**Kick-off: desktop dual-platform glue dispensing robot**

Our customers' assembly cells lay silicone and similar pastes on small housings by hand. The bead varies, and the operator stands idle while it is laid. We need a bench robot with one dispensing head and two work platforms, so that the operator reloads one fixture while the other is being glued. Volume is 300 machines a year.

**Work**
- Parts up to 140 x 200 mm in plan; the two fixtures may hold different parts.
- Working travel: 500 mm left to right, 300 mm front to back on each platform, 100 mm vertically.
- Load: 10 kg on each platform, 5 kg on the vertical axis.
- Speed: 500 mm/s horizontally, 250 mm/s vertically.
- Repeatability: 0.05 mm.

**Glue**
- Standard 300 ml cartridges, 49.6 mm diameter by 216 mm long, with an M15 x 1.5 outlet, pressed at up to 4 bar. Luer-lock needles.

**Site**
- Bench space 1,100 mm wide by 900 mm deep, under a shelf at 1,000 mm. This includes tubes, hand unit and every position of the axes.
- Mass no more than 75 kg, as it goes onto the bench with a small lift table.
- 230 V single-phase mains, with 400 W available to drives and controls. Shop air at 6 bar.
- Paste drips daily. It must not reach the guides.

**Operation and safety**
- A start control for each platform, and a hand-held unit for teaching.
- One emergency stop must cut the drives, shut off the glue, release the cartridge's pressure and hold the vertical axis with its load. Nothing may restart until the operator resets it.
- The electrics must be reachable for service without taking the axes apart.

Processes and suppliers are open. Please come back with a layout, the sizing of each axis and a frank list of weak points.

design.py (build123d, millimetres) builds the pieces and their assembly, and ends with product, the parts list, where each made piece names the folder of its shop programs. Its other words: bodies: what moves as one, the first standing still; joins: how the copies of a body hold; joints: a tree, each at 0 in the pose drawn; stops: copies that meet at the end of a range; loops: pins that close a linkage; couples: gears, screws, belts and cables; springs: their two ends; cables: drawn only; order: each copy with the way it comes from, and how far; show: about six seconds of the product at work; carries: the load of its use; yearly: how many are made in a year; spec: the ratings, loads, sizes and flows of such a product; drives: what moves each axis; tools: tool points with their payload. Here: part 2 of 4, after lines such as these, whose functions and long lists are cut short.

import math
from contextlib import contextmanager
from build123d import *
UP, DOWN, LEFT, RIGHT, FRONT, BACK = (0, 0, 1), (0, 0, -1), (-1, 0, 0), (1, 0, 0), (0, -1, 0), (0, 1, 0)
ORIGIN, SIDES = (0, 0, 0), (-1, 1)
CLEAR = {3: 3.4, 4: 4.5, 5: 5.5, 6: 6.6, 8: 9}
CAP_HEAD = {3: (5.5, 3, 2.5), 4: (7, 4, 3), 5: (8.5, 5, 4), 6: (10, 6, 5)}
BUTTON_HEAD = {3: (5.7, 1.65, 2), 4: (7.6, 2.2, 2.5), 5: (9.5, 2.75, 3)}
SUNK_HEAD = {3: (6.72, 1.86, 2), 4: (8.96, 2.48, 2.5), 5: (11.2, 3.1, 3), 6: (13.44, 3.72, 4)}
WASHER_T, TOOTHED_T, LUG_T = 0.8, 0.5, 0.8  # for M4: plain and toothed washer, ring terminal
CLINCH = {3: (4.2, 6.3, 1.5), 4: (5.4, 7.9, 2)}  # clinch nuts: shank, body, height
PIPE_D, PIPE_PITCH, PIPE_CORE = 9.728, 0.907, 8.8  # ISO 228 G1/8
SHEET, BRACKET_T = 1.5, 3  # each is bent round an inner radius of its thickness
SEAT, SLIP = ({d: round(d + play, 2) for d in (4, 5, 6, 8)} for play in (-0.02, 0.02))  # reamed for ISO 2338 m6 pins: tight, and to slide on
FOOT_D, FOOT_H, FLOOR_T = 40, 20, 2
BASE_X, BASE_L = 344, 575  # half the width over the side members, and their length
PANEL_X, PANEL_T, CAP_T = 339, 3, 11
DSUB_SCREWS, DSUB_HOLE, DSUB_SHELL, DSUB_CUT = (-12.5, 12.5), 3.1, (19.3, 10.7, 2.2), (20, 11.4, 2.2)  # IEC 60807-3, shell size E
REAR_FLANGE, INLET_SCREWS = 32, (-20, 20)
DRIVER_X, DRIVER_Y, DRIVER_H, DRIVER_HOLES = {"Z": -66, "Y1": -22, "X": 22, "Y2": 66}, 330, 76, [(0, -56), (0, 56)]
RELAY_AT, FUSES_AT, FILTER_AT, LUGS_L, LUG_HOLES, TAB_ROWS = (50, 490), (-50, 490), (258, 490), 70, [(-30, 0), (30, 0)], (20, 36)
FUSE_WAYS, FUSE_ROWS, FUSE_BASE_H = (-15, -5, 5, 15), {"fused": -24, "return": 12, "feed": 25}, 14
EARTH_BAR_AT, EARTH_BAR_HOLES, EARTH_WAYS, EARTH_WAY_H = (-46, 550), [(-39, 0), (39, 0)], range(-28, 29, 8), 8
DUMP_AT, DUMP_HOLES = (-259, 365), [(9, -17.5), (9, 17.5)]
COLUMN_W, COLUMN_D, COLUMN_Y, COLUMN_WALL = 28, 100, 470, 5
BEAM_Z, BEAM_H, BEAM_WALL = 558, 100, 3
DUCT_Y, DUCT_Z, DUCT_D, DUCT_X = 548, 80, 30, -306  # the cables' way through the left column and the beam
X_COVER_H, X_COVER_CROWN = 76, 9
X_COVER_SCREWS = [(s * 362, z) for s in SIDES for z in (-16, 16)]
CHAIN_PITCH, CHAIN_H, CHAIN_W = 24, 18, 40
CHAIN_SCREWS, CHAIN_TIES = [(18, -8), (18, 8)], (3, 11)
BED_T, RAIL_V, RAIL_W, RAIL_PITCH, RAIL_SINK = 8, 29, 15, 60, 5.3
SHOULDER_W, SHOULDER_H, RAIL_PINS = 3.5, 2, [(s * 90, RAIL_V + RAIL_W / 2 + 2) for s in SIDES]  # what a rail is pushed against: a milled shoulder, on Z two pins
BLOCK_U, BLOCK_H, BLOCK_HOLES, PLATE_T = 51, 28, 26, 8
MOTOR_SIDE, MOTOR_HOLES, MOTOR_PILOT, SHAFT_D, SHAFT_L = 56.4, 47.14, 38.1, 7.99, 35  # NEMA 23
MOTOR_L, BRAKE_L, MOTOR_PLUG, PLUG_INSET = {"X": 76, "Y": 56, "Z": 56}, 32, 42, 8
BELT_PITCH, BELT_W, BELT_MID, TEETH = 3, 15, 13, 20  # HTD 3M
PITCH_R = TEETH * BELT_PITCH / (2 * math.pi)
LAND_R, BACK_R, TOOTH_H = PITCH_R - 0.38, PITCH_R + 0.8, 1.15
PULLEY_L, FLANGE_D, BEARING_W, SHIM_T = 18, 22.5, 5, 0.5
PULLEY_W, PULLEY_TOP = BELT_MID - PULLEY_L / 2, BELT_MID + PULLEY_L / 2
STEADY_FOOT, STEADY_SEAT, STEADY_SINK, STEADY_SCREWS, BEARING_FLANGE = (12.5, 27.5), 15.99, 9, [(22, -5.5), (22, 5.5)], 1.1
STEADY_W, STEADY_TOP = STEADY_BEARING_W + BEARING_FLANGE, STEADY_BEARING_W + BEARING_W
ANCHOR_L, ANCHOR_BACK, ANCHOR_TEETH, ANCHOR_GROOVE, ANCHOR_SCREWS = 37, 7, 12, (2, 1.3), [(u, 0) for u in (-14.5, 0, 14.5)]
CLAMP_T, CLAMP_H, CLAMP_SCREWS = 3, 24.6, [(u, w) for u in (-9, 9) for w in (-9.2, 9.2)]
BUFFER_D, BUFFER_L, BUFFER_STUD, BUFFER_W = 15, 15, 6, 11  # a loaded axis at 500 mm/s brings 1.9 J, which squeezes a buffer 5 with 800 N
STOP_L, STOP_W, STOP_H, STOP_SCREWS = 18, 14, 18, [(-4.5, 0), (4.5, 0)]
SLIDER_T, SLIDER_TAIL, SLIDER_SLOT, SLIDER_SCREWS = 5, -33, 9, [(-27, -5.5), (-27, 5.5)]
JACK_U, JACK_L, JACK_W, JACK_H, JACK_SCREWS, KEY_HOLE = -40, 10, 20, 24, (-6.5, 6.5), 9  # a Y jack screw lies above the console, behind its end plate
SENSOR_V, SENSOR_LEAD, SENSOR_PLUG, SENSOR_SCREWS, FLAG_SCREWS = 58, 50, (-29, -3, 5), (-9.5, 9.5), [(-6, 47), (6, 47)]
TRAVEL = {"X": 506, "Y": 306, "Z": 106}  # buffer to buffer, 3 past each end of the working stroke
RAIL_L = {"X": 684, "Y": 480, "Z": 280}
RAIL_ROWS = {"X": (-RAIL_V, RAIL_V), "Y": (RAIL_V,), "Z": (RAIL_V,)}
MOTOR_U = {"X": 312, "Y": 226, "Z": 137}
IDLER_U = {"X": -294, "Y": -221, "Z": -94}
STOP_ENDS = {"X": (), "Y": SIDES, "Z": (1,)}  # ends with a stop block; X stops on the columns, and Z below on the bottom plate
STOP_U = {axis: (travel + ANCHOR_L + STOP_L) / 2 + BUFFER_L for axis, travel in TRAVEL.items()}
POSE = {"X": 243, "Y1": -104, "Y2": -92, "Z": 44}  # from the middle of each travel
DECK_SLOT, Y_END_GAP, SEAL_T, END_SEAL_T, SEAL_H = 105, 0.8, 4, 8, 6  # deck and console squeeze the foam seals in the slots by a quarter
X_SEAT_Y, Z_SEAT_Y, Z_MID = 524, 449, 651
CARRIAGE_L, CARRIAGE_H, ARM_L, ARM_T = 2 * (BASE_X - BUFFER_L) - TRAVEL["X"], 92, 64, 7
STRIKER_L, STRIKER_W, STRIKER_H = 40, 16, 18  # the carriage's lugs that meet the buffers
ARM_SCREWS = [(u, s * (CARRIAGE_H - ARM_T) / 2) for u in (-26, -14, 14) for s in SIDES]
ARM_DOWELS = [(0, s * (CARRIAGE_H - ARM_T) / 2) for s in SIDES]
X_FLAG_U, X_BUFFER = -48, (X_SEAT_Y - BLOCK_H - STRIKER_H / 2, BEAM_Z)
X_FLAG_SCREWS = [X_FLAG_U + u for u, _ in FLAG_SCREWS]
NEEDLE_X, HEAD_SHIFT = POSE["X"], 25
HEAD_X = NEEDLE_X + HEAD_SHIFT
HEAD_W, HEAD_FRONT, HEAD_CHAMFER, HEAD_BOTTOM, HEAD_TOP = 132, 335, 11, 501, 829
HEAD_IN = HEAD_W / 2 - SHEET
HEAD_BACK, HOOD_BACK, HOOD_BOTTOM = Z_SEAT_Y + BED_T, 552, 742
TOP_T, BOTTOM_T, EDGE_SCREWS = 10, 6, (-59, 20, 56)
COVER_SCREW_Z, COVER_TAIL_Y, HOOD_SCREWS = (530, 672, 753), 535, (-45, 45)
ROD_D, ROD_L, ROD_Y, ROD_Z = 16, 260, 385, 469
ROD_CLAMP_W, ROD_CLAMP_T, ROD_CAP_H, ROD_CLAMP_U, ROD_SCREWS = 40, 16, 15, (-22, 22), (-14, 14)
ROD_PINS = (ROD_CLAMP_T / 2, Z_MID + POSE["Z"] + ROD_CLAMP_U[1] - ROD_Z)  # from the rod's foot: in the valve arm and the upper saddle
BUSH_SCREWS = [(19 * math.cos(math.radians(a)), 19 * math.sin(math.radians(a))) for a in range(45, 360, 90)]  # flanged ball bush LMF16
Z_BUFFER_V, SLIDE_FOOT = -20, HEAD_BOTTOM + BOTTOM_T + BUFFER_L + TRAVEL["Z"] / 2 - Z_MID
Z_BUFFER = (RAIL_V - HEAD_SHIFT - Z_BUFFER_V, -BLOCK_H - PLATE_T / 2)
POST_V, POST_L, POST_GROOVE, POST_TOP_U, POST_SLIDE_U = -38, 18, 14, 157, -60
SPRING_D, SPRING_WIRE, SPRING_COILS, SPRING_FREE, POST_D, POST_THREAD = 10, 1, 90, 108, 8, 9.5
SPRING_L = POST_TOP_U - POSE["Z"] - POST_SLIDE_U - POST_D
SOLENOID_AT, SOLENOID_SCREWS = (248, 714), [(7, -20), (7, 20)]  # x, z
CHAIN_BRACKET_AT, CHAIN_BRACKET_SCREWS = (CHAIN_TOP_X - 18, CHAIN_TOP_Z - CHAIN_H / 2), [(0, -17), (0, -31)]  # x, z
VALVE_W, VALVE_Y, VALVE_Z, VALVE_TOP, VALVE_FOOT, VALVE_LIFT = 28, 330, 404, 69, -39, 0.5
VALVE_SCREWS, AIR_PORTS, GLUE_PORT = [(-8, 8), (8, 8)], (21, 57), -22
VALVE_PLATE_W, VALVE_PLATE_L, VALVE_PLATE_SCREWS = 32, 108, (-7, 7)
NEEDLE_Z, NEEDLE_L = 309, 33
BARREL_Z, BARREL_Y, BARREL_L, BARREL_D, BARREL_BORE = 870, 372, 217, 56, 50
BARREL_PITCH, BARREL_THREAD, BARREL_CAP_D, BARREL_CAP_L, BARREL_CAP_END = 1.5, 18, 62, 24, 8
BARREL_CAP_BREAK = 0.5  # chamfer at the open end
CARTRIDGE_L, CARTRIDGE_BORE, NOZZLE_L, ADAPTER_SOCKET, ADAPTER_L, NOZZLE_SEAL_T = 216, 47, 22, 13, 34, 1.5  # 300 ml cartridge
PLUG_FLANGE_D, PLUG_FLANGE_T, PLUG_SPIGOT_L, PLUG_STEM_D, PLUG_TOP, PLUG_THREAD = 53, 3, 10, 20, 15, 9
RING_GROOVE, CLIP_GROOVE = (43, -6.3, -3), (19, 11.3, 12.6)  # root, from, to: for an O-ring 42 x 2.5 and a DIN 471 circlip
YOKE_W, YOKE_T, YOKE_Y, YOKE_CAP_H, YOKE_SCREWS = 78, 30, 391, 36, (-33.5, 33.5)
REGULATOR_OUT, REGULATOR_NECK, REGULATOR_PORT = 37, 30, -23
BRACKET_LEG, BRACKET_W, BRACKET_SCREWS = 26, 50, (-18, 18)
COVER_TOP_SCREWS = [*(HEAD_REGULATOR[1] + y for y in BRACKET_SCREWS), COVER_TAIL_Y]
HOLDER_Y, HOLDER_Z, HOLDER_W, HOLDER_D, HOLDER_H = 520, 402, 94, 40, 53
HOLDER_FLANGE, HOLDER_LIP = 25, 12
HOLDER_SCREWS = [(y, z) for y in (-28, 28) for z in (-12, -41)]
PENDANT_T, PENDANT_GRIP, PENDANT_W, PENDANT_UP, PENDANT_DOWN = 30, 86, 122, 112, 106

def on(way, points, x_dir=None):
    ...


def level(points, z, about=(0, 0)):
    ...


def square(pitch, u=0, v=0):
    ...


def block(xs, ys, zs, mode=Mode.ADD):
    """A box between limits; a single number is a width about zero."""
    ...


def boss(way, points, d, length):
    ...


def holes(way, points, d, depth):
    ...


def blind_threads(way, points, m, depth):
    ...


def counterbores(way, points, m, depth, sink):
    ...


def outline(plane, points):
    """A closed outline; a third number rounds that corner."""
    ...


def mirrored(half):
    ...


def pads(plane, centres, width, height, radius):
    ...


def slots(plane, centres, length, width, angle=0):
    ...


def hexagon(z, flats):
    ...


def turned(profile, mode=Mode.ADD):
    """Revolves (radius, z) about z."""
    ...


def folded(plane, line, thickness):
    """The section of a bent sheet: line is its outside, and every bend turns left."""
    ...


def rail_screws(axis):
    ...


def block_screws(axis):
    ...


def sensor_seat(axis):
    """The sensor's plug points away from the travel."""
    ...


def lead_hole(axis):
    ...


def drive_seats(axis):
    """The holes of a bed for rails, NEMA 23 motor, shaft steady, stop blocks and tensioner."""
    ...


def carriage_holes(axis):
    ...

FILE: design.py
def x_cover_section():
    """A crowned face between two stepped, bevelled edges, with two ribs behind for the screws."""
    edge, crown = X_COVER_H / 2, X_COVER_CROWN
    with BuildSketch(Plane.YZ) as section:
        with BuildLine():
            for s in SIDES:
                Polyline((2 - crown, s * 25), (3 - crown, s * 25.5), (3 - crown, s * 27), (2 - crown, s * 27.5), (2 - crown, s * 32), (-3, s * edge), (0, s * edge),
                         (0, s * (edge - 3)), (-3.5, s * 31), (-4, s * 20), (0, s * 20), (0, s * 12), (-5.5, s * 12))
            ThreePointArc((2 - crown, -25), (-crown, 0), (2 - crown, 25))
            ThreePointArc((-5.5, -12), (-6, 0), (-5.5, 12))
        make_face()
    return section.sketch


def make_x_cover():
    with BuildPart() as cover:
        extrude(x_cover_section(), BASE_X + COLUMN_W, both=True)
        counterbores(FRONT, [(x, -X_COVER_CROWN, z) for x, z in X_COVER_SCREWS], 4, X_COVER_CROWN, 3)
    return cover.part


def make_x_carriage():
    """Its two arms reach through the slots above and below the X cover."""
    reach = X_SEAT_Y - BLOCK_H - HEAD_BACK
    with BuildPart() as carriage:
        extrude(pads(Plane.XY, [(0, 0)], CARRIAGE_L, CARRIAGE_H, 2), PLATE_T)
        for s in SIDES:
            block(ARM_L, (s * CARRIAGE_H / 2, s * (CARRIAGE_H / 2 - ARM_T)), (0, reach))
            block((s * CARRIAGE_L / 2, s * (CARRIAGE_L / 2 - STRIKER_L)), STRIKER_W, (0, STRIKER_H))
        carriage_holes("X")
        blind_threads(UP, level(ARM_SCREWS, reach), 4, 11)
        holes(UP, level(ARM_DOWELS, reach), SEAT[4], 7)
        blind_threads(UP, [(u, 0, STRIKER_H) for u in X_FLAG_SCREWS], 3, 7)
    return carriage.part


def make_x_flag():
    with BuildPart() as flag:
        extrude(pads(Plane.XY, [(X_FLAG_U, 16)], 24, 44, 1.5), SHEET)
        holes(DOWN, [(u, 0, 0) for u in X_FLAG_SCREWS], CLEAR[3], SHEET)
    return flag.part


HOLDER_FOLD = Plane.XY, [(0, HOLDER_FLANGE - HOLDER_W / 2), (0, -HOLDER_W / 2), (HOLDER_D, -HOLDER_W / 2), (HOLDER_D, HOLDER_LIP - HOLDER_W / 2)], SHEET


def make_pendant_holder():
    """One of a pair of hooks. Their lips bear on the pendant's edges; keys and cord lie free between them"""
    with BuildPart() as holder:
        extrude(folded(*HOLDER_FOLD), -HOLDER_H)
        holes(LEFT, [(0, y, z) for y, z in HOLDER_SCREWS if y < 0], CLEAR[3], SHEET)
    return holder.part


# Head

def make_z_back_plate():
    low, high = HEAD_BOTTOM + BOTTOM_T, HEAD_TOP - TOP_T
    local = lambda points, w=0, about=(0, 0): [(z - Z_MID, NEEDLE_X + RAIL_V - x, w) for x, z, _ in level(points, 0, about)]
    (u0, v0, _), (u1, v1, _) = local([(HEAD_X + HEAD_IN, low), (HEAD_X - HEAD_IN, high)])
    with BuildPart() as plate:
        block((u0, u1), (v0, v1), (-BED_T, 0))
        drive_seats("Z")
        counterbores(UP, local(ARM_SCREWS, 0, (NEEDLE_X, BEAM_Z)), 4, BED_T, 4.5)
        holes(UP, local(ARM_DOWELS, 0, (NEEDLE_X, BEAM_Z)), SLIP[4], BED_T)
        holes(UP, level(RAIL_PINS, 0), SEAT[4], BED_T)
        holes(UP, [(POST_TOP_U, POST_V, 0)], CLEAR[4], BED_T)
        holes(UP, local(SOLENOID_SCREWS, 0, SOLENOID_AT), 3, BED_T)
        holes(UP, local(CHAIN_BRACKET_SCREWS, 0, CHAIN_BRACKET_AT), 4, BED_T)
        for s, z in zip(SIDES, (low, high)):
            blind_threads((s, 0, 0), local([(HEAD_X + x, z) for x in EDGE_SCREWS], -BED_T / 2), 4, 9)
            blind_threads((0, s, 0), local([(HEAD_X - s * HEAD_IN, z) for z in COVER_SCREW_Z], -BED_T / 2), 4, 8)
    return plate.part


def head_outline(back):
    """The inside of the Z cover, about the middle of the back plate's face, with 0.5 of room at its bends."""
    front = HEAD_FRONT + SHEET + 0.5 - Z_SEAT_Y
    return outline(Plane.XY, mirrored([(HEAD_IN - HEAD_CHAMFER - 0.5, front), (HEAD_IN - 0.5, front + HEAD_CHAMFER), (HEAD_IN, -BED_T), (HEAD_IN, back - Z_SEAT_Y)]))


def make_z_top_plate():
    with BuildPart() as plate:
        extrude(head_outline(HOOD_BACK - SHEET), TOP_T)
        counterbores(UP, [(x, BED_T / 2, TOP_T) for x in EDGE_SCREWS], 4, TOP_T, 5)
        holes(DOWN, [(x, YOKE_Y + YOKE_T / 2 - Z_SEAT_Y, 0) for x in YOKE_SCREWS], CLEAR[4], TOP_T)
        blind_threads(BACK, [(x, HOOD_BACK - SHEET - Z_SEAT_Y, TOP_T / 2) for x in HOOD_SCREWS], 4, 9)
        for s in SIDES:
            blind_threads((s, 0, 0), [(s * HEAD_IN, y - Z_SEAT_Y, TOP_T / 2) for y in COVER_TOP_SCREWS], 4, 9)
    return plate.part


def make_z_bottom_plate():
    """Carries the rod's ball bush and the slide's lower buffer."""
    with BuildPart() as plate:
        extrude(head_outline(HEAD_BACK), BOTTOM_T)
        holes(DOWN, [(x, BED_T / 2, 0) for x in EDGE_SCREWS], CLEAR[4], BOTTOM_T)
        holes(DOWN, [(-HEAD_SHIFT, ROD_Y - Z_SEAT_Y, 0)], ROD_D + 2, BOTTOM_T)
        holes(DOWN, level(BUSH_SCREWS, 0, (-HEAD_SHIFT, ROD_Y - Z_SEAT_Y)) + level([Z_BUFFER], 0), 4, BOTTOM_T)
        holes(DOWN, [(RAIL_V - HEAD_SHIFT, -JACK_W, 0)], KEY_HOLE, BOTTOM_T)  # for the jack screw's key
    return plate.part


Z_COVER_FOLD = Plane.XY, mirrored([(-HEAD_W / 2, HOOD_BACK - HEAD_FRONT), (-HEAD_W / 2, HEAD_CHAMFER), (HEAD_CHAMFER - HEAD_W / 2, 0)]), SHEET


def make_z_cover():
    """A channel with bevelled corners; at the top its sides run back past the motor."""
    screws_at = [(Z_SEAT_Y + BED_T / 2, z) for z in COVER_SCREW_Z] + [(y, HEAD_TOP - TOP_T / 2) for y in COVER_TOP_SCREWS]
    with BuildPart() as cover:
        extrude(folded(*Z_COVER_FOLD), HEAD_TOP - HEAD_BOTTOM)
        block(HEAD_W, (HEAD_BACK + 2 - HEAD_FRONT, HOOD_BACK - HEAD_FRONT), (0, HOOD_BOTTOM - HEAD_BOTTOM), Mode.SUBTRACT)
        holes(RIGHT, [(HEAD_W / 2, y - HEAD_FRONT, z - HEAD_BOTTOM) for y, z in screws_at], CLEAR[4], HEAD_W)
    return cover.part


def make_hood_back():
    height = HEAD_TOP - HOOD_BOTTOM
    with BuildPart() as back:
        extrude(pads(Plane.XZ, [(0, -height / 2)], 2 * HEAD_IN - 1, height, 1.5), -SHEET)
        holes(FRONT, [(x, 0, -TOP_T / 2) for x in HOOD_SCREWS], CLEAR[4], SHEET)
        extrude(slots(Plane.XZ, [(12 * k, -height / 2) for k in range(-3, 4)], 44, 4, 90), -SHEET, mode=Mode.SUBTRACT)
    return back.part


def make_z_slide():
    with BuildPart() as slide:
        extrude(outline(Plane.XY, [(SLIDE_FOOT, POST_V - 8, 3), (-48, POST_V - 8, 3), (-48, -6, 8), (70, -6, 3), (70, SENSOR_V + 2, 3), (SLIDE_FOOT, SENSOR_V + 2, 3)]), PLATE_T)
        carriage_holes("Z")
        holes(DOWN, [(u, RAIL_V + v, 0) for u in ROD_CLAMP_U for v in ROD_SCREWS], 4, PLATE_T)
        holes(DOWN, [(POST_SLIDE_U, POST_V, 0)], CLEAR[4], PLATE_T)
    return slide.part


def half_clamp(width, height, thickness, bore):
    """One half of a split clamp about z; it stops 1 short of the bore's middle, so that its screws squeeze."""
    extrude(outline(Plane.XY, mirrored([(width / 2, 1), (width / 2, height, 1)])), thickness / 2, both=True)
    holes(UP, [(0, 0, thickness / 2)], bore, thickness)


def make_z_rod():
    """Hardened and ground shaft, h6. Two cross pins set its height and the direction of the valve arm."""
    with BuildPart() as rod:
        boss(UP, [ORIGIN], ROD_D, ROD_L)
        chamfer(rod.edges().filter_by(GeomType.CIRCLE), 1)
        holes(FRONT, [(0, -ROD_D / 2, z) for z in ROD_PINS], SLIP[4], ROD_D)
    return rod.part


def make_rod_saddle():
    height = Z_SEAT_Y - BLOCK_H - PLATE_T - ROD_Y
    with BuildPart() as saddle:
        half_clamp(ROD_CLAMP_W, height, ROD_CLAMP_T, ROD_D)
        holes(BACK, [(x, height, 0) for x in ROD_SCREWS], CLEAR[4], height)
        holes(BACK, [(0, height, 0)], SEAT[4], height)
    return saddle.part


def make_rod_cap():
    with BuildPart() as cap:
        half_clamp(ROD_CLAMP_W, ROD_CAP_H, ROD_CLAMP_T, ROD_D)
        holes(BACK, [(x, ROD_CAP_H, 0) for x in ROD_SCREWS], CLEAR[4], ROD_CAP_H)
    return cap.part


def make_valve_arm():
    reach = ROD_Y - VALVE_Y - VALVE_W / 2 - PLATE_T
    with BuildPart() as arm:
        half_clamp(ROD_CLAMP_W, reach, ROD_CLAMP_T, ROD_D)
        blind_threads(FRONT, [(x, 1, 0) for x in ROD_SCREWS], 4, 11)
        blind_threads(BACK, [(x, reach, 0) for x in VALVE_PLATE_SCREWS], 4, 11)
        holes(BACK, [(0, reach, 0)], SEAT[4], reach)
    return arm.part


def make_valve_plate():
    top = ROD_Z + ROD_CLAMP_T - VALVE_Z
    with BuildPart() as plate:
        extrude(pads(Plane.XZ, [(0, top - VALVE_PLATE_L / 2)], VALVE_PLATE_W, VALVE_PLATE_L, 1), -PLATE_T)
        counterbores(FRONT, [(x, 0, top - ROD_CLAMP_T / 2) for x in VALVE_PLATE_SCREWS], 4, PLATE_T, 4.5)
        holes(FRONT, [(x, 0, z) for x, z in VALVE_SCREWS], 3, PLATE_T)
    return plate.part


def make_spring_post():
    with BuildPart() as post:
        r = POST_D / 2
        turned([(0, 0), (r, 0), (r, POST_GROOVE - 0.75), (r - 1, POST_GROOVE - 0.75), (r - 1, POST_GROOVE + 0.75), (r, POST_GROOVE + 0.75), (r, POST_L), (0, POST_L)])
        blind_threads(DOWN, [ORIGIN], 4, POST_THREAD)
    return post.part


def make_z_spring():
    """Extension spring, 7 to 24 N, against the slide's weight of 17 N; its hooks lie in the posts' grooves."""
    with BuildPart() as spring:
        boss(UP, [ORIGIN], SPRING_D, SPRING_L)
        holes(DOWN, [ORIGIN], SPRING_D - 2 * SPRING_WIRE, SPRING_L)
    return spring.part


CHAIN_BRACKET_FOLD = Plane.YZ, [(DUCT_Y + CHAIN_W / 2 - HEAD_BACK, 0), (0, 0), (0, -38)], BRACKET_T


def make_chain_bracket():
    with BuildPart() as bracket:
        extrude(folded(*CHAIN_BRACKET_FOLD), 14, both=True)
        holes(FRONT, [(x, 0, z) for x, z in CHAIN_BRACKET_SCREWS], CLEAR[4], BRACKET_T)
        holes(UP, [(0, DUCT_Y + y - HEAD_BACK, 0) for _, y in CHAIN_SCREWS], 3, BRACKET_T)
    return bracket.part


# Cartridge holder and regulators

def make_barrel_saddle():
    height = BARREL_Z - HEAD_TOP
    with BuildPart() as saddle:
        half_clamp(YOKE_W, height, YOKE_T, BARREL_D)
        blind_threads(FRONT, [(x, 1, 0) for x in YOKE_SCREWS], 4, 10)
        blind_threads(BACK, [(x, height, 0) for x in YOKE_SCREWS], 4, 12)
    return saddle.part


def make_barrel_clamp():
    with BuildPart() as clamp:
        half_clamp(YOKE_W, YOKE_CAP_H, YOKE_T, BARREL_D)
        counterbores(BACK, [(x, YOKE_CAP_H, 0) for x in YOKE_SCREWS], 4, YOKE_CAP_H, 5)
    return clamp.part


def make_barrel():
    """Backs up a 300 ml cartridge; M56 x 1.5 at both ends. It holds no air: what passes the plug leaves by the vent."""
    r, bore = BARREL_D / 2, BARREL_BORE / 2
    with BuildPart() as barrel:
        turned([(bore, 0), (r - 1, 0), (r, 1), (r, BARREL_L - 1), (r - 1, BARREL_L), (bore, BARREL_L)])
        holes(RIGHT, [(r, 0, BARREL_L - BARREL_THREAD - 6)], 2.5, r)
    return barrel.part


def barrel_cap(port):
    """Turned on by hand, since it squeezes no seal; its rim is knurled"""
    r, bore, relief = BARREL_CAP_D / 2, BARREL_D / 2, BARREL_CAP_END + 3
    with BuildPart() as cap:
        turned([(port / 2, 0), (r - 1.5, 0), (r, 1.5), (r, BARREL_CAP_L - BARREL_CAP_BREAK), (r - BARREL_CAP_BREAK, BARREL_CAP_L),
                (bore, BARREL_CAP_L), (bore, relief), (bore + 0.3, relief), (bore + 0.3, BARREL_CAP_END), (port / 2, BARREL_CAP_END)])
    return cap.part


NOZZLE_HOLE, STEM_HOLE = 16, PLUG_STEM_D + 0.5


def make_front_barrel_cap():
    return barrel_cap(NOZZLE_HOLE)


def make_rear_barrel_cap():
    return barrel_cap(STEM_HOLE)


def make_cartridge_plug():
    """Seals in the cartridge's bore, and stands still while the rear cap turns. The cap draws its O-ring clear with five turns still engaged."""
    spigot, flange, stem = CARTRIDGE_BORE / 2 - 0.1, PLUG_FLANGE_D / 2, PLUG_STEM_D / 2
    groove = lambda r, root, start, end: [(r, start), (root / 2, start), (root / 2, end), (r, end)]
    with BuildPart() as plug:
        turned([(PIPE_CORE / 2, -PLUG_SPIGOT_L), (spigot - 1, -PLUG_SPIGOT_L), (spigot, 1 - PLUG_SPIGOT_L), *groove(spigot, *RING_GROOVE), (spigot, 0), (flange, 0), (flange, PLUG_FLANGE_T),
                (stem, PLUG_FLANGE_T), *groove(stem, *CLIP_GROOVE), (stem, PLUG_TOP - 0.5), (stem - 0.5, PLUG_TOP), (PIPE_CORE / 2, PLUG_TOP)])
        holes(UP, [(0, 0, PLUG_TOP)], PIPE_D, PLUG_THREAD)
    return plug.part


BRACKET_FOLD = Plane.XZ, [(-20, 0), (REGULATOR_OUT, 0), (REGULATOR_OUT, BRACKET_LEG + 5.5)], BRACKET_T


def make_regulator_bracket():
    with BuildPart() as bracket:
        extrude(folded(*BRACKET_FOLD), BRACKET_W / 2, both=True)
        holes(DOWN, [ORIGIN], REGULATOR_NECK + 0.5, BRACKET_T)
        holes(RIGHT, [(REGULATOR_OUT, y, BRACKET_LEG) for y in BRACKET_SCREWS], CLEAR[4], BRACKET_T)
    return bracket.part


# Standard parts

def make_cap_screw(m, length):
    d, h, key = CAP_HEAD[m]
    with BuildPart() as screw:
        turned([(0, -length), (0.4 * m, -length), (m / 2, 0.1 * m - length), (m / 2, 0), (d / 2, 0), (d / 2, 0.9 * h), (d / 2 - 0.1 * h, h), (0, h)])
        extrude(hexagon(h, key), -0.55 * h, mode=Mode.SUBTRACT)
    return screw.part


def make_button_screw(m, length):
    d, h, key = BUTTON_HEAD[m]
    with BuildPart() as screw:
        with BuildSketch(Plane.XZ):
            with BuildLine():
                Polyline((0.4 * m, h), (0, h), (0, -length), (0.4 * m, -length), (m / 2, 0.1 * m - length), (m / 2, 0), (d / 2, 0), (d / 2, 0.15 * h))
                RadiusArc((0.4 * m, h), (d / 2, 0.15 * h), d / 2)
            make_face()
        revolve()
        extrude(hexagon(h, key), -0.6 * h, mode=Mode.SUBTRACT)
    return screw.part


def make_sunk_screw(m, length):
    d, h, key = SUNK_HEAD[m]
    with BuildPart() as screw:
        turned([(0, -length), (0.4 * m, -length), (m / 2, 0.1 * m - length), (m / 2, -h), (d / 2, 0), (0, 0)])
        extrude(hexagon(0, key), -0.7 * h, mode=Mode.SUBTRACT)
    return screw.part


def make_set_screw():
    with BuildPart() as screw:
        turned([(0, -4), (1.25, -4), (2, -3.25), (2, 0), (0, 0)])
        extrude(hexagon(0, 2), -2, mode=Mode.SUBTRACT)
    return screw.part


def make_nut(m, flats, height):
    with BuildPart() as nut:
        extrude(hexagon(0, flats), height)
        Hole(m / 2)
    return nut.part


def make_clinch_nut(m):
    shank, d, height = CLINCH[m]
    with BuildPart() as nut:
        turned([(m / 2, -0.9), (shank / 2, -0.9), (shank / 2, 0), (d / 2, 0), (d / 2, height), (m / 2, height)])
    return nut.part


def make_o_ring(bore, cord):
    with BuildPart() as ring:
        Torus((bore + cord) / 2, cord / 2)
    return ring.part


def make_circlip():
    r = CLIP_GROOVE[0] / 2
    with BuildPart() as clip:
        with BuildSketch():
            with Locations((0, 0.5)):
                Circle(r + 2.1)
            Rectangle(11.6, r + 4, align=(Align.CENTER, Align.MAX))
            Circle(r + 4, mode=Mode.INTERSECT)
            Circle(r, mode=Mode.SUBTRACT)
            Rectangle(3.6, r + 4, align=(Align.CENTER, Align.MAX), mode=Mode.SUBTRACT)
            with Locations(*[(s * 3.8, -10.9) for s in SIDES]):
                Circle(1, mode=Mode.SUBTRACT)
        extrude(amount=1.2)
    return clip.part


def make_foam_strip(length, width):
    with BuildPart() as strip:
        block(length, (0, width), (-SEAL_H, 0))
    return strip.part


def make_ring(bore, d, height):
    with BuildPart() as ring:
        boss(UP, [ORIGIN], d, height)
        Hole(bore / 2)
    return ring.part


def make_pin(d, length):
    with BuildPart() as pin:
        boss(UP, [ORIGIN], d, length)
        chamfer(pin.edges().filter_by(GeomType.CIRCLE), 0.5)
    return pin.part


def make_standoff(m, flats, height, stud):
    with BuildPart() as post:
        extrude(hexagon(0, flats), height)
        boss(DOWN, [ORIGIN], m, stud)
        holes(UP, [(0, 0, height)], m, min(height - 1, 9))
    return post.part


def make_foot():
    with BuildPart() as foot:
        turned([(0, 0), (FOOT_D / 2 - 3, 0, 2), (FOOT_D / 2, FOOT_H), (4, FOOT_H), (4, FOOT_H + 23), (0, FOOT_H + 23)])
    return foot.part



def rail_section(play):
    w, waist = RAIL_W / 2 + play, 5.5 + play
    return outline(Plane.YZ, mirrored([(w, 0), (w, 6.8), (waist, 8.7), (waist, 10.2), (w, 12), (w, 14.2 + play), (w - 0.8, RAIL_W + play)]))


def make_rail(axis):
    with BuildPart() as rail:
        extrude(rail_section(0), RAIL_L[axis] / 2, both=True)
        with Locations(*[(u, 0, RAIL_W) for u in rail_screws(axis)]):
            CounterBoreHole(CLEAR[4] / 2, 3.75, RAIL_SINK)
    return rail.part


def make_guide_block():
    with BuildPart() as guide:
        block(39.4, 34, (4.3, BLOCK_H))
        block(61.4, 33, (4.3, BLOCK_H - 1.2))  # end caps and wipers
        extrude(rail_section(0.05), 31, both=True, mode=Mode.SUBTRACT)
        holes(UP, level(square(BLOCK_HOLES), BLOCK_H), 4, 5)
    return guide.part


def make_ball_bush():
    with BuildPart() as bush:
        turned([(8.02, 0), (24, 0), (24, 6), (14, 6), (14, 36.5), (13.5, 37), (8.02, 37)])
        holes(DOWN, level(BUSH_SCREWS, 0), CLEAR[4], 6)
        holes(DOWN, level(BUSH_SCREWS, 0), 7.5, 4.1)
    return bush.part


def make_buffer():
    with BuildPart() as buffer:
        turned([(0, -BUFFER_STUD), (2, -BUFFER_STUD), (2, 0), (BUFFER_D / 2, 0), (BUFFER_D / 2, BUFFER_L, 1.5), (0, BUFFER_L)])
    return buffer.part


def latching_plug(face, end, y, z, width):
    """A keyed socket that stands out along -x from a face, and the lead's plug in it."""
    middle = (face + end) / 2
    with Locations((0, y, z)):
        block((middle, face + 1), width, 7)
        block((end, middle), width - 2, 5)
        block((end + 2, middle + 3), 3, (2.5, 5))


def make_motor(length, brake=0):
    with BuildPart() as motor:
        extrude(pads(Plane.XY, [(0, 0)], MOTOR_SIDE, MOTOR_SIDE, 4), -length)
        extrude(pads(Plane.XY.offset(-5), square(MOTOR_SIDE), 20, 20, 5), -length, mode=Mode.SUBTRACT)
        boss(UP, [ORIGIN], MOTOR_PILOT, 1.6)
        latching_plug(-MOTOR_SIDE / 2, -MOTOR_PLUG, 0, PLUG_INSET - length, 18)
        if brake:
            boss(DOWN, [(0, 0, -length)], 52, brake)
            latching_plug(-26, -MOTOR_PLUG, 0, PLUG_INSET - length - brake, 10)
        holes(UP, level(square(MOTOR_HOLES), 0), 5.1, 5)
        holes(UP, [(0, 0, 1.6)], 8.1, length - 4.4)
    return motor.part


def make_motor_shaft(length):
    r = SHAFT_D / 2
    with BuildPart() as shaft:
        turned([(0, 6 - length), (r, 6 - length), (r, SHAFT_L - 0.5), (r - 0.5, SHAFT_L), (0, SHAFT_L)])
        block(8, (3.5, 4), (6, SHAFT_L), Mode.SUBTRACT)
    return shaft.part


def make_flanged_outer_ring():
    with BuildPart() as ring:
        turned([(5.5, 0), (8, 0), (8, BEARING_W - BEARING_FLANGE), (9, BEARING_W - BEARING_FLANGE), (9, BEARING_W), (5.5, BEARING_W)])
    return ring.part


def toothed_drum():
    """Twenty HTD 3M grooves between two flanges."""
    with BuildSketch(Plane.XY.offset(1)) as teeth:
        Circle(LAND_R)
        with PolarLocations(LAND_R, TEETH, 180 / TEETH):
            SlotOverall(2.6, 2.1, mode=Mode.SUBTRACT)
    extrude(teeth.sketch, PULLEY_L - 2)
    boss(UP, [ORIGIN, (0, 0, PULLEY_L - 1)], FLANGE_D, 1)


def make_drive_pulley():
    with BuildPart() as pulley:
        toothed_drum()
        boss(DOWN, [ORIGIN], 16, 8)
        Hole(4)
        holes(BACK, [(0, 8, -4)], 4, 8)
        holes(RIGHT, [(8, 0, -4)], 4, 8)
    return pulley.part


def make_idler_pulley():
    with BuildPart() as pulley:
        toothed_drum()
        Hole(5.75)
        holes(UP, [(0, 0, BEARING_W), (0, 0, PULLEY_L)], 12.99, BEARING_W)  # M7 seats for 686 bearings
    return pulley.part


def make_belt(axis):
    """Lies round the idler, at the origin, and the drive pulley."""
    span, wrap = MOTOR_U[axis] - IDLER_U[axis], TEETH * BELT_PITCH / 2

    def point(s, r):
        lap, s = divmod(s, span + wrap)
        angle = max(s - span, 0) / PITCH_R
        x, y = min(s, span) + r * math.sin(angle), r * math.cos(angle)
        return (span - x, -y, 0) if lap % 2 else (x, y, 0)

    tooth = [(-0.95, LAND_R), (-0.45, LAND_R - TOOTH_H), (0.45, LAND_R - TOOTH_H), (0.95, LAND_R)]
    inside = Wire.make_polygon([point((k + 0.5) * BELT_PITCH + s, r) for k in range(round(2 * (span + wrap) / BELT_PITCH)) for s, r in tooth])
    back = slots(Plane.XY, [(span / 2, 0)], span + 2 * BACK_R, 2 * BACK_R).wire()
    with BuildPart() as belt:
        extrude(Face(back, [inside]), BELT_W, dir=UP)
    return belt.part


def make_home_sensor():
    with BuildPart() as sensor:
        block((-19, 13), 13, (0, 4))
        block(7, 13, (0, 14))
        block(7, 5, (4, 14), Mode.SUBTRACT)
        latching_plug(-19, *SENSOR_PLUG, 7)
        holes(DOWN, [(u, 0, 0) for u in SENSOR_SCREWS], CLEAR[3], 4)
    return sensor.part


def chain_cheeks(pin_x, reach, outer):
    """A pair of side plates round one pin: the outer pair has the holes, the inner pair the studs."""
    for s in SIDES:
        face = CHAIN_W / 2 - (0 if outer else 2.2)
        boss((0, -s, 0), [(pin_x, s * face, 0)], CHAIN_H, 2)
        block((pin_x, pin_x + reach), (s * face, s * (face - 2)), CHAIN_H)
        if outer:
            holes((0, s, 0), [(pin_x, s * face, 0)], 11.2, 2)
        else:
            boss((0, s, 0), [(pin_x, s * face, 0)], 11, 2.2)


def make_chain_link():
    with BuildPart() as link:
        with Locations((CHAIN_PITCH / 2, 0, 0)):
            block(5, CHAIN_W, CHAIN_H)
            for s in SIDES:
                block(12, CHAIN_W - 4.4, (s * CHAIN_H / 2, s * (CHAIN_H / 2 - 2)))
            block(5, CHAIN_W - 8.4, CHAIN_H - 4, Mode.SUBTRACT)
        chain_cheeks(0, CHAIN_PITCH / 2, True)
        chain_cheeks(CHAIN_PITCH, -CHAIN_PITCH / 2, False)
    return link.part


def make_chain_end(outer):
    with BuildPart() as end:
        chain_cheeks(0, -CHAIN_PITCH, outer)
        block((-CHAIN_PITCH, -10), CHAIN_W - (0 if outer else 4.4), (-CHAIN_H / 2, 2 - CHAIN_H / 2))
        holes(DOWN, [(-x, y, -CHAIN_H / 2) for x, y in CHAIN_SCREWS], CLEAR[3], 2)
    return end.part



def make_supply(width, length, fixing, m, terminals):
    """An enclosed switching supply, its terminals on a step at the front, under a clip-on cover."""
    with BuildPart() as supply:
        block(width, length, (0, 30))
        block(width, (-length / 2, 17 - length / 2), (8, 30), Mode.SUBTRACT)
        block(9.5 * terminals + 2, (2 - length / 2, 15 - length / 2), (8, 18))
        boss(UP, [(9.5 * (k - (terminals - 1) / 2), 8 - length / 2, 18) for k in range(terminals)], 6, 2)
        block(9.5 * terminals + 2, (-length / 2, 17 - length / 2), (20, 21.5))
        extrude(slots(Plane.XY.offset(30), [(8 * k, 10) for k in range(-4, 5)], length / 2, 3, 90), -1, mode=Mode.SUBTRACT)
        holes(DOWN, level(fixing, 0), m, 5)
    return supply.part

def make_stepper_driver():
    """Stands on its edge, plugs upward."""
    with BuildPart() as driver:
        block(34, 118, (0, 4))
        block(34, 102, (0, DRIVER_H - 10))
        for y in (-24, 24):  # plugs for signals, and for supply and motor
            block(14, (y - 18, y + 18), (DRIVER_H - 10, DRIVER_H))
        extrude(slots(Plane.YZ.offset(17), [(8 * k, 33) for k in range(-5, 6)], 54, 4, 90), -6, mode=Mode.SUBTRACT)
        extrude(slots(Plane.XY, [(x, y + math.copysign(3, y)) for x, y in DRIVER_HOLES], CLEAR[4] + 6, CLEAR[4], 90), 4, mode=Mode.SUBTRACT)
    return driver.part


def make_flanged_case(depth, height, rows):
    """A relay or mains filter with two lugs, and rows of tabs at front and back."""
    with BuildPart() as case:
        block(48, depth, (0, height))
        extrude(slots(Plane.XY, [(0, 0)], LUGS_L, 14), 4)
        with Locations(*[(x, 0, z) for x in (-12, 0, 12) for z in rows]):
            Box(6, depth + 16, 0.8)
        holes(DOWN, level(LUG_HOLES, 0), CLEAR[4], 4)
    return case.part


def make_fuse_block():
    """A blade fuse, an outlet and a return terminal for each driver, and two feed terminals."""
    terminals = [(x, FUSE_ROWS[row]) for x in FUSE_WAYS for row in ("fused", "return")] + [(10 * s, FUSE_ROWS["feed"]) for s in SIDES]
    with BuildPart() as fuses:
        block(48, 64, (0, FUSE_BASE_H - 2))
        extrude(slots(Plane.XY, [(0, 0)], LUGS_L, 14), 4)
        extrude(pads(Plane.XY, [(x, -6) for x in FUSE_WAYS], 5, 19, 1), FUSE_BASE_H + 12)
        boss(UP, level(terminals, FUSE_BASE_H - 2), 7, 2)
        holes(DOWN, level(LUG_HOLES, 0), CLEAR[4], 4)
    return fuses.part


def make_earth_bar():
    with BuildPart() as bar:
        extrude(slots(Plane.XY, [(0, 0)], 88, 10), 4)
        block(66, 10, (0, 14))
        boss(UP, [(x, 0, 14) for x in EARTH_WAYS], 6, 3)
        holes(FRONT, [(x, -5, EARTH_WAY_H) for x in EARTH_WAYS], 3, 7)
        holes(DOWN, level(EARTH_BAR_HOLES, 0), CLEAR[4], 4)
    return bar.part


def make_earth_lug():
    with BuildPart() as lug:
        extrude(slots(Plane.XY, [(5, 0)], 18, 8), LUG_T)
        holes(DOWN, [ORIGIN], 4.3, LUG_T)
    return lug.part


def make_grommet(hole, wall):
    r = hole / 2
    with BuildPart() as grommet:
        turned([(r - 1, -wall - 2), (r - 0.4, -wall - 2), (r + 0.35, -wall), (r, -wall), (r, 0), (r + 0.8, 0), (r + 0.8, 1.5, 0.5), (r - 1, 1.5, 1)])
        block(hole + 2, 1.5, (-wall - 2, -1), Mode.SUBTRACT)
    return grommet.part


def make_mains_inlet():
    with BuildPart() as inlet:
        extrude(pads(Plane.XY, [(0, 0)], 31, 36, 3), 3)
        extrude(slots(Plane.XY, [(0, 0)], 50, 12), 3)
        extrude(pads(Plane.XY, [(0, 0)], 27, 31.5, 2), -24)
        extrude(outline(Plane.XY.offset(3), mirrored([(12, -3), (12, 8), (7, 13)])), -18, mode=Mode.SUBTRACT)
        block(22, (-14, -6), (3, 4))  # fuse drawer
        for x, y in ((-7, 3), (0, 7), (7, 3)):
            block((x - 1, x + 1), (y - 2, y + 2), (-32, -2))
        holes(DOWN, [(x, 0, 0) for x in INLET_SCREWS], CLEAR[3], 3)
    return inlet.part


def make_fan_frame():
    with BuildPart() as frame:
        extrude(pads(Plane.XY, [(0, 0)], 60, 60, 4), 25)
        Hole(28.5)
        block(58, 3, (0, 3))
        block(3, 58, (0, 3))
        turned([(0, 0), (15.5, 0), (15.5, 3), (4, 3), (4, 20), (0, 20)])
        holes(DOWN, level(square(50), 0), 4.3, 25)
    return frame.part


def make_fan_rotor():
    with BuildPart() as rotor:
        turned([(4.05, 4), (15.5, 4), (15.5, 24, 2), (0, 24), (0, 20), (4.05, 20)])
        with Locations((0, 0, 14)), PolarLocations(20, 7):
            Box(13, 18, 1, rotation=(50, 0, 0))
    return rotor.part


def make_button_body():
    with BuildPart() as body:
        turned([(0, -30), (8.5, -30), (8.5, -16), (9.5, -16), (9.5, 0), (11, 0), (11, 0.8), (9.5, 2), (7.3, 2), (7.3, -6.5), (0, -6.5)])
        for x in (-5, 5):
            block((x - 0.4, x + 0.4), 3, (-37, -30))
    return body.part


def make_stop_body():
    with BuildPart() as body:
        turned([(0, -22), (11, -22), (11, 1), (15, 1), (15, 10, 1), (8.05, 10), (8.05, -1), (0, -1)])
    return body.part


def make_stop_collar():
    """A guard round the stop's head, with two gaps for the fingers that release it."""
    with BuildPart() as collar:
        turned([(11.15, 0), (26, 0), (26, 2, 0.8), (20.5, 2), (20.5, 22), (19, 22), (19, 1), (11.15, 1)])
        for s in SIDES:
            block((s * 3.5, s * 22), (-22, 0), (11, 22), Mode.SUBTRACT)
    return collar.part


def make_stop_head():
    with BuildPart() as head:
        turned([(0, 4), (8, 4), (8, 15), (16, 15), (18, 18), (18, 27, 4), (8, 29, 20), (0, 29)])
    return head.part


def make_stop_contacts():
    with BuildPart() as contacts:
        block(30, 36, (-47, -14))
        holes(UP, [(0, 0, -14)], 22, 8)
    return contacts.part


def make_rocker_housing():
    with BuildPart() as housing:
        extrude(pads(Plane.XY, [(0, 0)], 33, 27, 1.5), 2.2)
        extrude(pads(Plane.XY, [(0, 0)], 30, 22, 2.2), -17)
        extrude(outline(Plane.XZ, mirrored([(15.5, -PANEL_T), (15, -9)])), 4, both=True)  # snap barbs
        block(24, 18, (-8, 2.2), Mode.SUBTRACT)
        for x, y in square(11):
            block((x - 0.4, x + 0.4), (y - 3, y + 3), (-26, -17))
    return housing.part


def make_rocker():
    with BuildPart() as rocker:
        extrude(outline(Plane.XZ, [(-11, -3), (11, -3), (11, 6, 1), (0, 3.6, 20), (-11, 3, 1)]), 9, both=True)
    return rocker.part


def dsub_shell(z, play):
    return outline(Plane.XY.offset(z), mirrored([(7.2 + play, -4 - play, 2), (8.4 + play, 4 + play, 2)]))


def make_dsub_socket():
    with BuildPart() as socket:
        extrude(pads(Plane.XY, [(0, 0)], 31, 12.5, 1.5), 1)
        extrude(pads(Plane.XY, [(0, 0)], *DSUB_SHELL), -10)
        extrude(dsub_shell(1, 0), 6)
        holes(DOWN, [(x, 0, 0) for x in DSUB_SCREWS], DSUB_HOLE, 1)
    return socket.part


def make_pendant_plug():
    with BuildPart() as plug:
        extrude(outline(Plane.XZ, mirrored([(17, 2, 1), (17, 22, 1), (8, 22), (8, 42, 3)])), 8, both=True)
        turned([(0, 42), (6, 42), (4, 56), (0, 56)])
        extrude(dsub_shell(2, 0.1), 5, mode=Mode.SUBTRACT)
        holes(DOWN, [(x, 0, 2) for x in DSUB_SCREWS], 6.2, 4)
        holes(DOWN, [(x, 0, 2) for x in DSUB_SCREWS], 3.2, 20)
    return plug.part


def make_thumb_screw():
    with BuildPart() as screw:
        turned([(0, -19), (1.5, -19), (1.5, 0), (3.8, 0), (3.8, 22, 1.5), (0, 22)])
    return screw.part


def make_pendant():
    """Hangs by its shoulders on the two hooks, screen and keys outward."""
    grip, face = PENDANT_GRIP / 2, Plane.YZ.offset(PENDANT_T / 2)
    with BuildPart() as pendant:
        extrude(outline(Plane.YZ, mirrored([(PENDANT_W / 2, 0, 10), (PENDANT_W / 2, PENDANT_UP, 18)])), PENDANT_T / 2, both=True)
        fillet(pendant.faces().filter_by(Axis.X).edges(), 5)
        extrude(pads(Plane.XY.offset(8), [(0, 0)], PENDANT_T, 2 * grip, 5), -PENDANT_DOWN - 8)
        with Locations((-5, 0, -PENDANT_DOWN)):
            Cone(4, 8, 42, align=(Align.CENTER, Align.CENTER, Align.MAX))
        extrude(pads(face, [(0, 60)], 84, 64, 2), -1, mode=Mode.SUBTRACT)  # screen
        extrude(pads(face, [(17 * i - 25.5, -8 - 16 * k) for i in range(4) for k in range(6)], 13, 12, 2), 0.8)  # keys
    return pendant.part


# Bought glue and air parts

def make_valve_cylinder():
    """The air half of the needle valve, bored on top for its stroke adjuster."""
    with BuildPart() as cylinder:
        extrude(pads(Plane.XY, [(0, 0)], VALVE_W, VALVE_W, 3), VALVE_TOP)
        turned([(0, 0), (1.55, 0), (1.55, 17), (9, 17), (9, 62), (5, 62), (5, VALVE_TOP), (0, VALVE_TOP)], Mode.SUBTRACT)
        holes(FRONT, [(0, -VALVE_W / 2, z) for z in AIR_PORTS], 5, 7)
        holes(FRONT, [(x, -VALVE_W / 2, z) for x, z in VALVE_SCREWS], 3.5, VALVE_W)
    return cylinder.part


def make_valve_adjuster():
    with BuildPart() as adjuster:
        turned([(0, 42 + VALVE_LIFT), (2, 42 + VALVE_LIFT), (2, 62), (5, 62), (5, VALVE_TOP), (10, VALVE_TOP), (10, VALVE_TOP + 4), (7, VALVE_TOP + 4), (7, VALVE_TOP + 13, 1), (0, VALVE_TOP + 13)])
    return adjuster.part


def make_valve_body():
    """The wetted half: G1/8 inlet, chamber, seat and ISO 80369-7 Luer outlet."""
    outlet = NEEDLE_Z + NEEDLE_L - VALVE_Z
    with BuildPart() as body:
        extrude(pads(Plane.XY, [(0, 0)], VALVE_W, VALVE_W, 2), VALVE_FOOT)
        extrude(hexagon(VALVE_FOOT, 15), outlet - VALVE_FOOT)
        boss(DOWN, [(0, 0, outlet)], 7, 6)
        turned([(0, 0), (1.55, 0), (1.55, -12), (4, -12), (4, -34), (1, -34), (1, outlet - 6), (0, outlet - 6)], Mode.SUBTRACT)
        holes(FRONT, [(0, -VALVE_W / 2, GLUE_PORT)], PIPE_D, 8)
        holes(FRONT, [(0, -VALVE_W / 2, GLUE_PORT)], 5, VALVE_W / 2)
    return body.part


def make_valve_piston():
    with BuildPart() as piston:
        turned([(0, -34), (1.5, -34), (1.5, 34), (8.95, 34), (8.95, 42), (0, 42)])
    return piston.part


def make_needle():
    with BuildPart() as needle:
        turned([(0.8, 0), (1.2, 0), (2, 12), (3.5, 13), (5.5, 21), (5.5, NEEDLE_L), (3.5, NEEDLE_L), (3.5, NEEDLE_L - 6), (0.8, NEEDLE_L - 6)])
    return needle.part


def make_cartridge():
    bore = CARTRIDGE_BORE / 2
    with BuildPart() as cartridge:
        turned([(5, -NOZZLE_L), (7.5, -NOZZLE_L), (7.5, 0), (24.8, 0), (24.8, CARTRIDGE_L), (bore, CARTRIDGE_L), (bore, 180), (0, 180), (0, 177), (bore, 177), (bore, 2), (5, 2)])
    return cartridge.part


def make_cartridge_adapter():
    """Draws the nozzle's tip a quarter into the washer in its socket, and stays 2.5 clear of the front cap."""
    with BuildPart() as adapter:
        turned([(0, 0), (13, 0), (13, 16, 2), (7, 16), (7, ADAPTER_L), (0, ADAPTER_L)])
        extrude(hexagon(22, 16), 10)
        turned([(0, 0), (7.5, 0), (7.5, ADAPTER_SOCKET), (3, ADAPTER_SOCKET), (3, 22), (4, 22), (4, ADAPTER_L), (0, ADAPTER_L)], Mode.SUBTRACT)
    return adapter.part


FITTING_RISE, FITTING_ARM = 12, 18


def make_fitting(thread, tube, arms):
    """A push-in fitting on its port: straight without arms, else an elbow or tee along x."""
    stud = 4 if thread < 6 else 7
    with BuildPart() as fitting:
        boss(DOWN, [ORIGIN], thread, stud)
        extrude(hexagon(0, round(thread + 4)), 4)
        turned([(0, 4), (tube / 2 + 3, 4), (tube / 2 + 3, FITTING_RISE + tube / 2 + 4, 1), (0, FITTING_RISE + tube / 2 + 4)])
        for s in arms:
            boss((s, 0, 0), [(0, 0, FITTING_RISE)], tube + 5, FITTING_ARM)
        for s in arms:
            holes((s, 0, 0), [(s * FITTING_ARM, 0, FITTING_RISE)], tube, FITTING_ARM + 1)
        holes(DOWN, [(0, 0, -stud)], thread / 2, stud + FITTING_RISE)
        if not arms:
            holes(DOWN, [(0, 0, 6)], tube, FITTING_ARM)
    return fitting.part


def make_regulator():
    """Its shoulder lies on z = 0, under the bracket; air enters at +y and leaves at -y, and the gauge's port faces -x."""
    with BuildPart() as regulator:
        turned([(0, -42), (9, -42), (11, -35), (17, -35), (17, -13), (19.5, -11), (19.5, 0), (REGULATOR_NECK / 2, 0), (REGULATOR_NECK / 2, 10), (12, 10), (12, 12), (14, 12), (13, 38, 2), (0, 38)])
        extrude(pads(Plane.XY.offset(REGULATOR_PORT), [(0, 0)], 40, 40, 8), 10, both=True)
        with Locations((0, 0, 27)), PolarLocations(14.2, 12):  # flutes of the knob
            Cylinder(1.5, 24, mode=Mode.SUBTRACT)
        for way in (FRONT, BACK, LEFT):
            mouth = [(20 * way[0], 20 * way[1], REGULATOR_PORT)]
            holes(way, mouth, PIPE_D, 9)
            holes(way, mouth, 3 if way == LEFT else 5, 20)
    return regulator.part


def make_regulator_nut():
    with BuildPart() as nut:
        boss(UP, [ORIGIN], 37, 7)
        Hole(REGULATOR_NECK / 2)
        with PolarLocations(19.5, 12):
            Hole(2)
    return nut.part


def make_gauge():
    with BuildPart() as gauge:
        turned([(0, -8), (PIPE_D / 2, -8), (PIPE_D / 2, 7), (20, 7, 3), (20, 31), (18, 31), (18, 29), (0, 29)])
        block(12, 12, (0, 7))
    return gauge.part


def make_gauge_bezel():
    with BuildPart() as bezel:
        turned([(20, 21), (20.8, 21), (20.8, 32, 0.8), (18, 32), (18, 31), (20, 31)])
        with Locations((0, 0, 23)), PolarLocations(20.4, 6):
            Box(2, 4, 8, mode=Mode.SUBTRACT)
    return bezel.part


def make_gauge_dial():
    with BuildPart() as dial:
        boss(UP, [ORIGIN], 36, 1)
        with Locations((0, 0, 1)), PolarLocations(14.5, 11, 45, 297):
            Box(4, 0.6, 0.6, mode=Mode.SUBTRACT)
        block((-12, 4), 1, (1, 1.6))
    return dial.part


def make_solenoid_valve():
    """Lies on y = 0: outlets to the left, supply and two silencers to the right, the coil below."""
    with BuildPart() as valve:
        block(27, (0, 18), (-42, 35))
        block((-13.5, 24), (0, 22), (-76, -42))
        block((-13, -3), (22, 34), (-68, -52))  # the coil's keyed plug
        boss(RIGHT, [(13.5, 9, -16), (13.5, 9, 16)], 11, 5)
        holes(LEFT, [(-13.5, 9, -9.5), (-13.5, 9, 9.5)], PIPE_D, 8)
        holes(RIGHT, [(13.5, 9, 0)], PIPE_D, 8)
        holes(FRONT, [(x, 0, z) for x, z in SOLENOID_SCREWS], 3.3, 18)
    return valve.part


def make_dump_valve():
    """Lies on z = 0: outlet to the left, supply and silencer to the right, the coil and its keyed plug in front."""
    with BuildPart() as valve:
        block(27, (-31, 30), (0, 18))
        block((-13.5, 24), (-65, -31), (0, 22))
        block(10, (-56, -40), (22, 34))
        boss(RIGHT, [(13.5, 8, 9)], 11, 5)
        holes(LEFT, [(-13.5, 0, 9)], PIPE_D, 8)
        holes(RIGHT, [(13.5, -8, 9)], PIPE_D, 8)
        holes(DOWN, level(DUMP_HOLES, 0), 3.3, 18)
    return valve.part


def make_tube_tie():
    with BuildPart() as tie:
        extrude(slots(Plane.XY, [(0, 0)], 14.6, 8.4), 2.4, both=True)
        block((6.5, 12), 6, 7.5)
        extrude(slots(Plane.XY, [(0, 0)], 12.2, 6), 3, both=True, mode=Mode.SUBTRACT)
    return tie.part


def make_cable_tie():
    """Round the head's leads where they enter the chain."""
    with BuildPart() as tie:
        extrude(slots(Plane.YZ, [(0, 0)], 26.4, 8.4), 2.4, both=True)
        block(6, 6, (3.5, 10))
        extrude(slots(Plane.YZ, [(0, 0)], 24, 6), 3, both=True, mode=Mode.SUBTRACT)
    return tie.part


# Assembly, step by step: each copy's place, its body and the way it comes in
# All screws of the drives and of what they move go in with medium thread locker, and all fittings with thread sealant

PLACES, LUGS, LEADS, BODIES, JOINS, STEPS = {}, {}, {}, {"frame": []}, [], [[]]
JOINTS, STOPS, COUPLES, LOOPS, DRIVES = [], [], [], [], []


def copies(piece, body, places):
    names = []
    for place in places:
        PLACES.setdefault(piece, []).append(place)
        names.append(f"{piece}-{len(PLACES[piece])}")
    BODIES.setdefault(body, []).extend(names)
    return names


def step(names, way=None, travel=60):
    STEPS[-1].append({"put": names, "from": list(way), "travel": travel} if way and STEPS[-1] else {"put": names})


def put(piece, body, places, way=None, travel=60):
    names = copies(piece, body, places if isinstance(places, list) else [places])
    step(names, way, travel)
    return names if isinstance(places, list) else names[0]


def by_way_of(*moves):
    """The last step comes round corners; the moves lead from its place outward."""
    STEPS[-1][-1] = {"put": STEPS[-1][-1]["put"], "path": moves}


@contextmanager
def bench(name, way, travel=80):
    """What is put inside is built aside, and then goes in as one."""
    STEPS.append([])
    yield
    steps = STEPS.pop()
    STEPS[-1] += [{"group": name, "steps": steps}, {"put": ["@" + name], "from": list(way), "travel": travel}]


def toward(frame, way):
    return tuple((frame * Pos(way)).position - frame.position)


def spot(frame, *point):
    return tuple((frame * Pos(point)).position)


def screws(kind, m, length, body, way, points, frame=Pos()):
    return put(f"{kind} screw M{m}x{length}", body, [frame * place for place in on(way, points)], toward(frame, way), length + 2)


def join(first, second, how):
    JOINS.append([first, second, how])


def joint(name, kind, parent, at, axis, **more):
    JOINTS.append({"name": name, "type": kind, "on": parent, "moves": name, "at": list(at), "axis": list(axis), **more})


def dowels(d, length, body, way, points, into, frame=Pos()):
    for pin in put(f"Dowel {d}x{length}", body, [frame * place for place in on(way, points)], toward(frame, way), length + 2):
        join(pin, into, "press")


def end_stop(name, side, first, second):
    STOPS.append({"joint": name, "at": side * TRAVEL[name[0]] / 2 - POSE[name], "between": [first, second]})


def fit_bearing(kind, place, inner, outer, way, seat):
    """The outer ring is pressed into its seat; the inner ring slides onto its shaft."""
    rings = copies(kind + " inner ring", inner, [place]) + copies(kind + " outer ring", outer, [place])
    step(rings, way, 20)
    join(rings[1], seat, "press")


def belt_axis(name, bed, frame, fixed, moving, rated, peak, speed):
    """Rails, motor, idler, tensioner, stops and belt on one bed; rated is the thrust at full speed, peak at rest. Gives the place of the carriage plate.

    Each strand is tensioned to 110 N on X, 70 N on Y and Z. With the rated payload the ramps are set to 1 m/s2.
    """
    axis, pose = name[0], POSE[name]
    rotor, idler = name + " motor", name + " idler"
    up, down, along, across = (toward(frame, way) for way in (UP, DOWN, RIGHT, BACK))
    at_motor, at_idler, at_belt = frame * Pos(MOTOR_U[axis], 0, 0), frame * Pos(IDLER_U[axis], 0, 0), frame * Pos(pose, 0, BELT_MID)
    for v in RAIL_ROWS[axis]:
        put(axis + " rail", fixed, frame * Pos(0, v, 0), up)
        screws("Cap", 4, 16, fixed, UP, [(u, v, RAIL_W - RAIL_SINK) for u in rail_screws(axis)], frame)
        for u in (pose - BLOCK_U, pose + BLOCK_U):
            put(axis + " guide block", moving, frame * Pos(u, v, 0), along, RAIL_L[axis] / 2 - u + 50)
    with bench(rotor, down):
        motor = copies(axis + " motor", fixed, [at_motor * Pos(Z=-BED_T)]) + copies(axis + " motor shaft", rotor, [at_motor * Pos(Z=-BED_T)])
        step(motor)
        pulley = put("Drive pulley", rotor, at_motor * Pos(Z=PULLEY_W), up)
        put("Set screw", rotor, at_motor * on(BACK, [(0, 7.5, PULLEY_W - 4)])[0], across, 10)
        put("Set screw", rotor, at_motor * on(RIGHT, [(8, 0, PULLEY_W - 4)])[0], along, 10)
    screws("Cap", 4, 12, fixed, DOWN, level(square(MOTOR_HOLES), -BED_T - 5), at_motor)
    LEADS[rotor] = spot(at_motor, -MOTOR_PLUG, 0, PLUG_INSET - MOTOR_L[axis] - BED_T)
    # The idler hangs loose in the belt's loop while that goes over the drive pulley, and is screwed down after it
    with bench(name + " belt", up):
        wheel = put("Idler pulley", idler, at_idler * Pos(Z=PULLEY_W))
        fit_bearing("Bearing", at_idler * Pos(Z=PULLEY_W), fixed, idler, down, wheel)
        put("Bearing spacer", fixed, at_idler * Pos(Z=PULLEY_W + BEARING_W), up, 20)
        fit_bearing("Bearing", at_idler * Pos(Z=PULLEY_TOP - BEARING_W), fixed, idler, up, wheel)
        belt = put(axis + " belt", fixed, at_idler * Pos(Z=BELT_MID - BELT_W / 2), up)
        for w, way in ((PULLEY_W - SHIM_T, down), (PULLEY_TOP, up)):
            put("Bearing shim", fixed, at_idler * Pos(Z=w), way, 10)
        fork = put("Tension slider", fixed, at_idler, toward(frame, LEFT))
        join(put("Idler axle", fixed, at_idler * Pos(Z=0.5), up), fork, "press")
        anchor = put("Belt anchor", moving, at_belt, up)
        put("Belt clamp", moving, at_belt * Pos(Y=BACK_R), across)
        screws("Button", 3, 12, moving, BACK, [(u, BACK_R + CLAMP_T, w) for u, w in CLAMP_SCREWS], at_belt)
        buffers = {s: put("Buffer", moving, frame * on((s, 0, 0), [(pose + s * ANCHOR_L / 2, 0, BUFFER_W)])[0], toward(frame, (s, 0, 0)), 8) for s in STOP_ENDS[axis]}
    screws("Cap", 4, 12, fixed, UP, level(SLIDER_SCREWS, SLIDER_T), at_idler)
    put("Steady shim", rotor, at_motor * Pos(Z=PULLEY_TOP), up, 10)
    with bench(name + " steady", up):
        fit_bearing("Steady bearing", at_motor * on(DOWN, [(0, 0, STEADY_TOP)])[0], rotor, fixed, down, put("Shaft steady", fixed, at_motor))
    screws("Cap", 4, 25, fixed, UP, level(STEADY_SCREWS, STEADY_TOP - STEADY_SINK), at_motor)
    put("Jack block", fixed, at_idler * Pos(X=JACK_U), up)
    screws("Button", 4, 30, fixed, UP, [(JACK_U, v, JACK_H) for v in JACK_SCREWS], at_idler)
    screws("Cap", 4, 30, fixed, LEFT, [(JACK_U - JACK_L / 2, 0, JACK_W)], at_idler)
    for s, buffer in buffers.items():
        end_stop(name, s, buffer, put("Stop block", fixed, frame * Pos(X=s * STOP_U[axis]), up))
        screws("Cap", 5, 25, fixed, UP, level(STOP_SCREWS, STOP_H, (s * STOP_U[axis], 0)), frame)
    if axis != "X":
        sensor = frame * sensor_seat(axis)
        put("Home sensor", fixed, sensor, up)
        screws("Button", 3, 10, fixed, UP, [(u, 0, 4) for u in SENSOR_SCREWS], sensor)
        join(put("Grommet", fixed, frame * Pos(lead_hole(axis)), up), bed, "snap")
        LEADS[name + " home"] = [*(spot(sensor, -SENSOR_LEAD, SENSOR_PLUG[1], w) for w in (-46, SENSOR_PLUG[2])), spot(sensor, *SENSOR_PLUG)]
    joint(name, "slide", fixed, spot(frame, pose, RAIL_V, RAIL_W), along, moves=moving, range=[s * TRAVEL[axis] / 2 - pose for s in SIDES])
    joint(rotor, "hinge", fixed, at_motor.position, up)
    joint(idler, "hinge", fixed, spot(at_idler, 0, 0, BELT_MID), up)
    COUPLES.append({"follows": rotor, "drive": name, "ratio": -360 / (TEETH * BELT_PITCH), "between": [pulley, anchor], "belt": belt})
    COUPLES.append({"follows": idler, "drive": rotor, "between": [wheel, pulley], "belt": belt})
    DRIVES.append({"joint": name, "by": motor, "rated": rated, "peak": peak, "speed": speed, "brake": axis == "Z"})
    return frame * Pos(pose, 0, BLOCK_H)


def fit_flag(body, plate):
    put("Home flag", body, plate * Pos(Y=SENSOR_V), toward(plate, DOWN))
    screws("Button", 3, 8, body, DOWN, level(FLAG_SCREWS, -SHEET), plate)


def screw_carriage(axis, body, plate):
    screws("Cap", 4, 12, body, UP, level(block_screws(axis), PLATE_T), plate)
    screws("Cap", 4, 16, body, UP, level(ANCHOR_SCREWS, PLATE_T), plate)


def fit_dsub(place):
    put("D-sub socket", "frame", place, toward(place, UP))
    put("Jack post", "frame", [place * Pos(x, 0, 1) for x in DSUB_SCREWS], toward(place, UP))
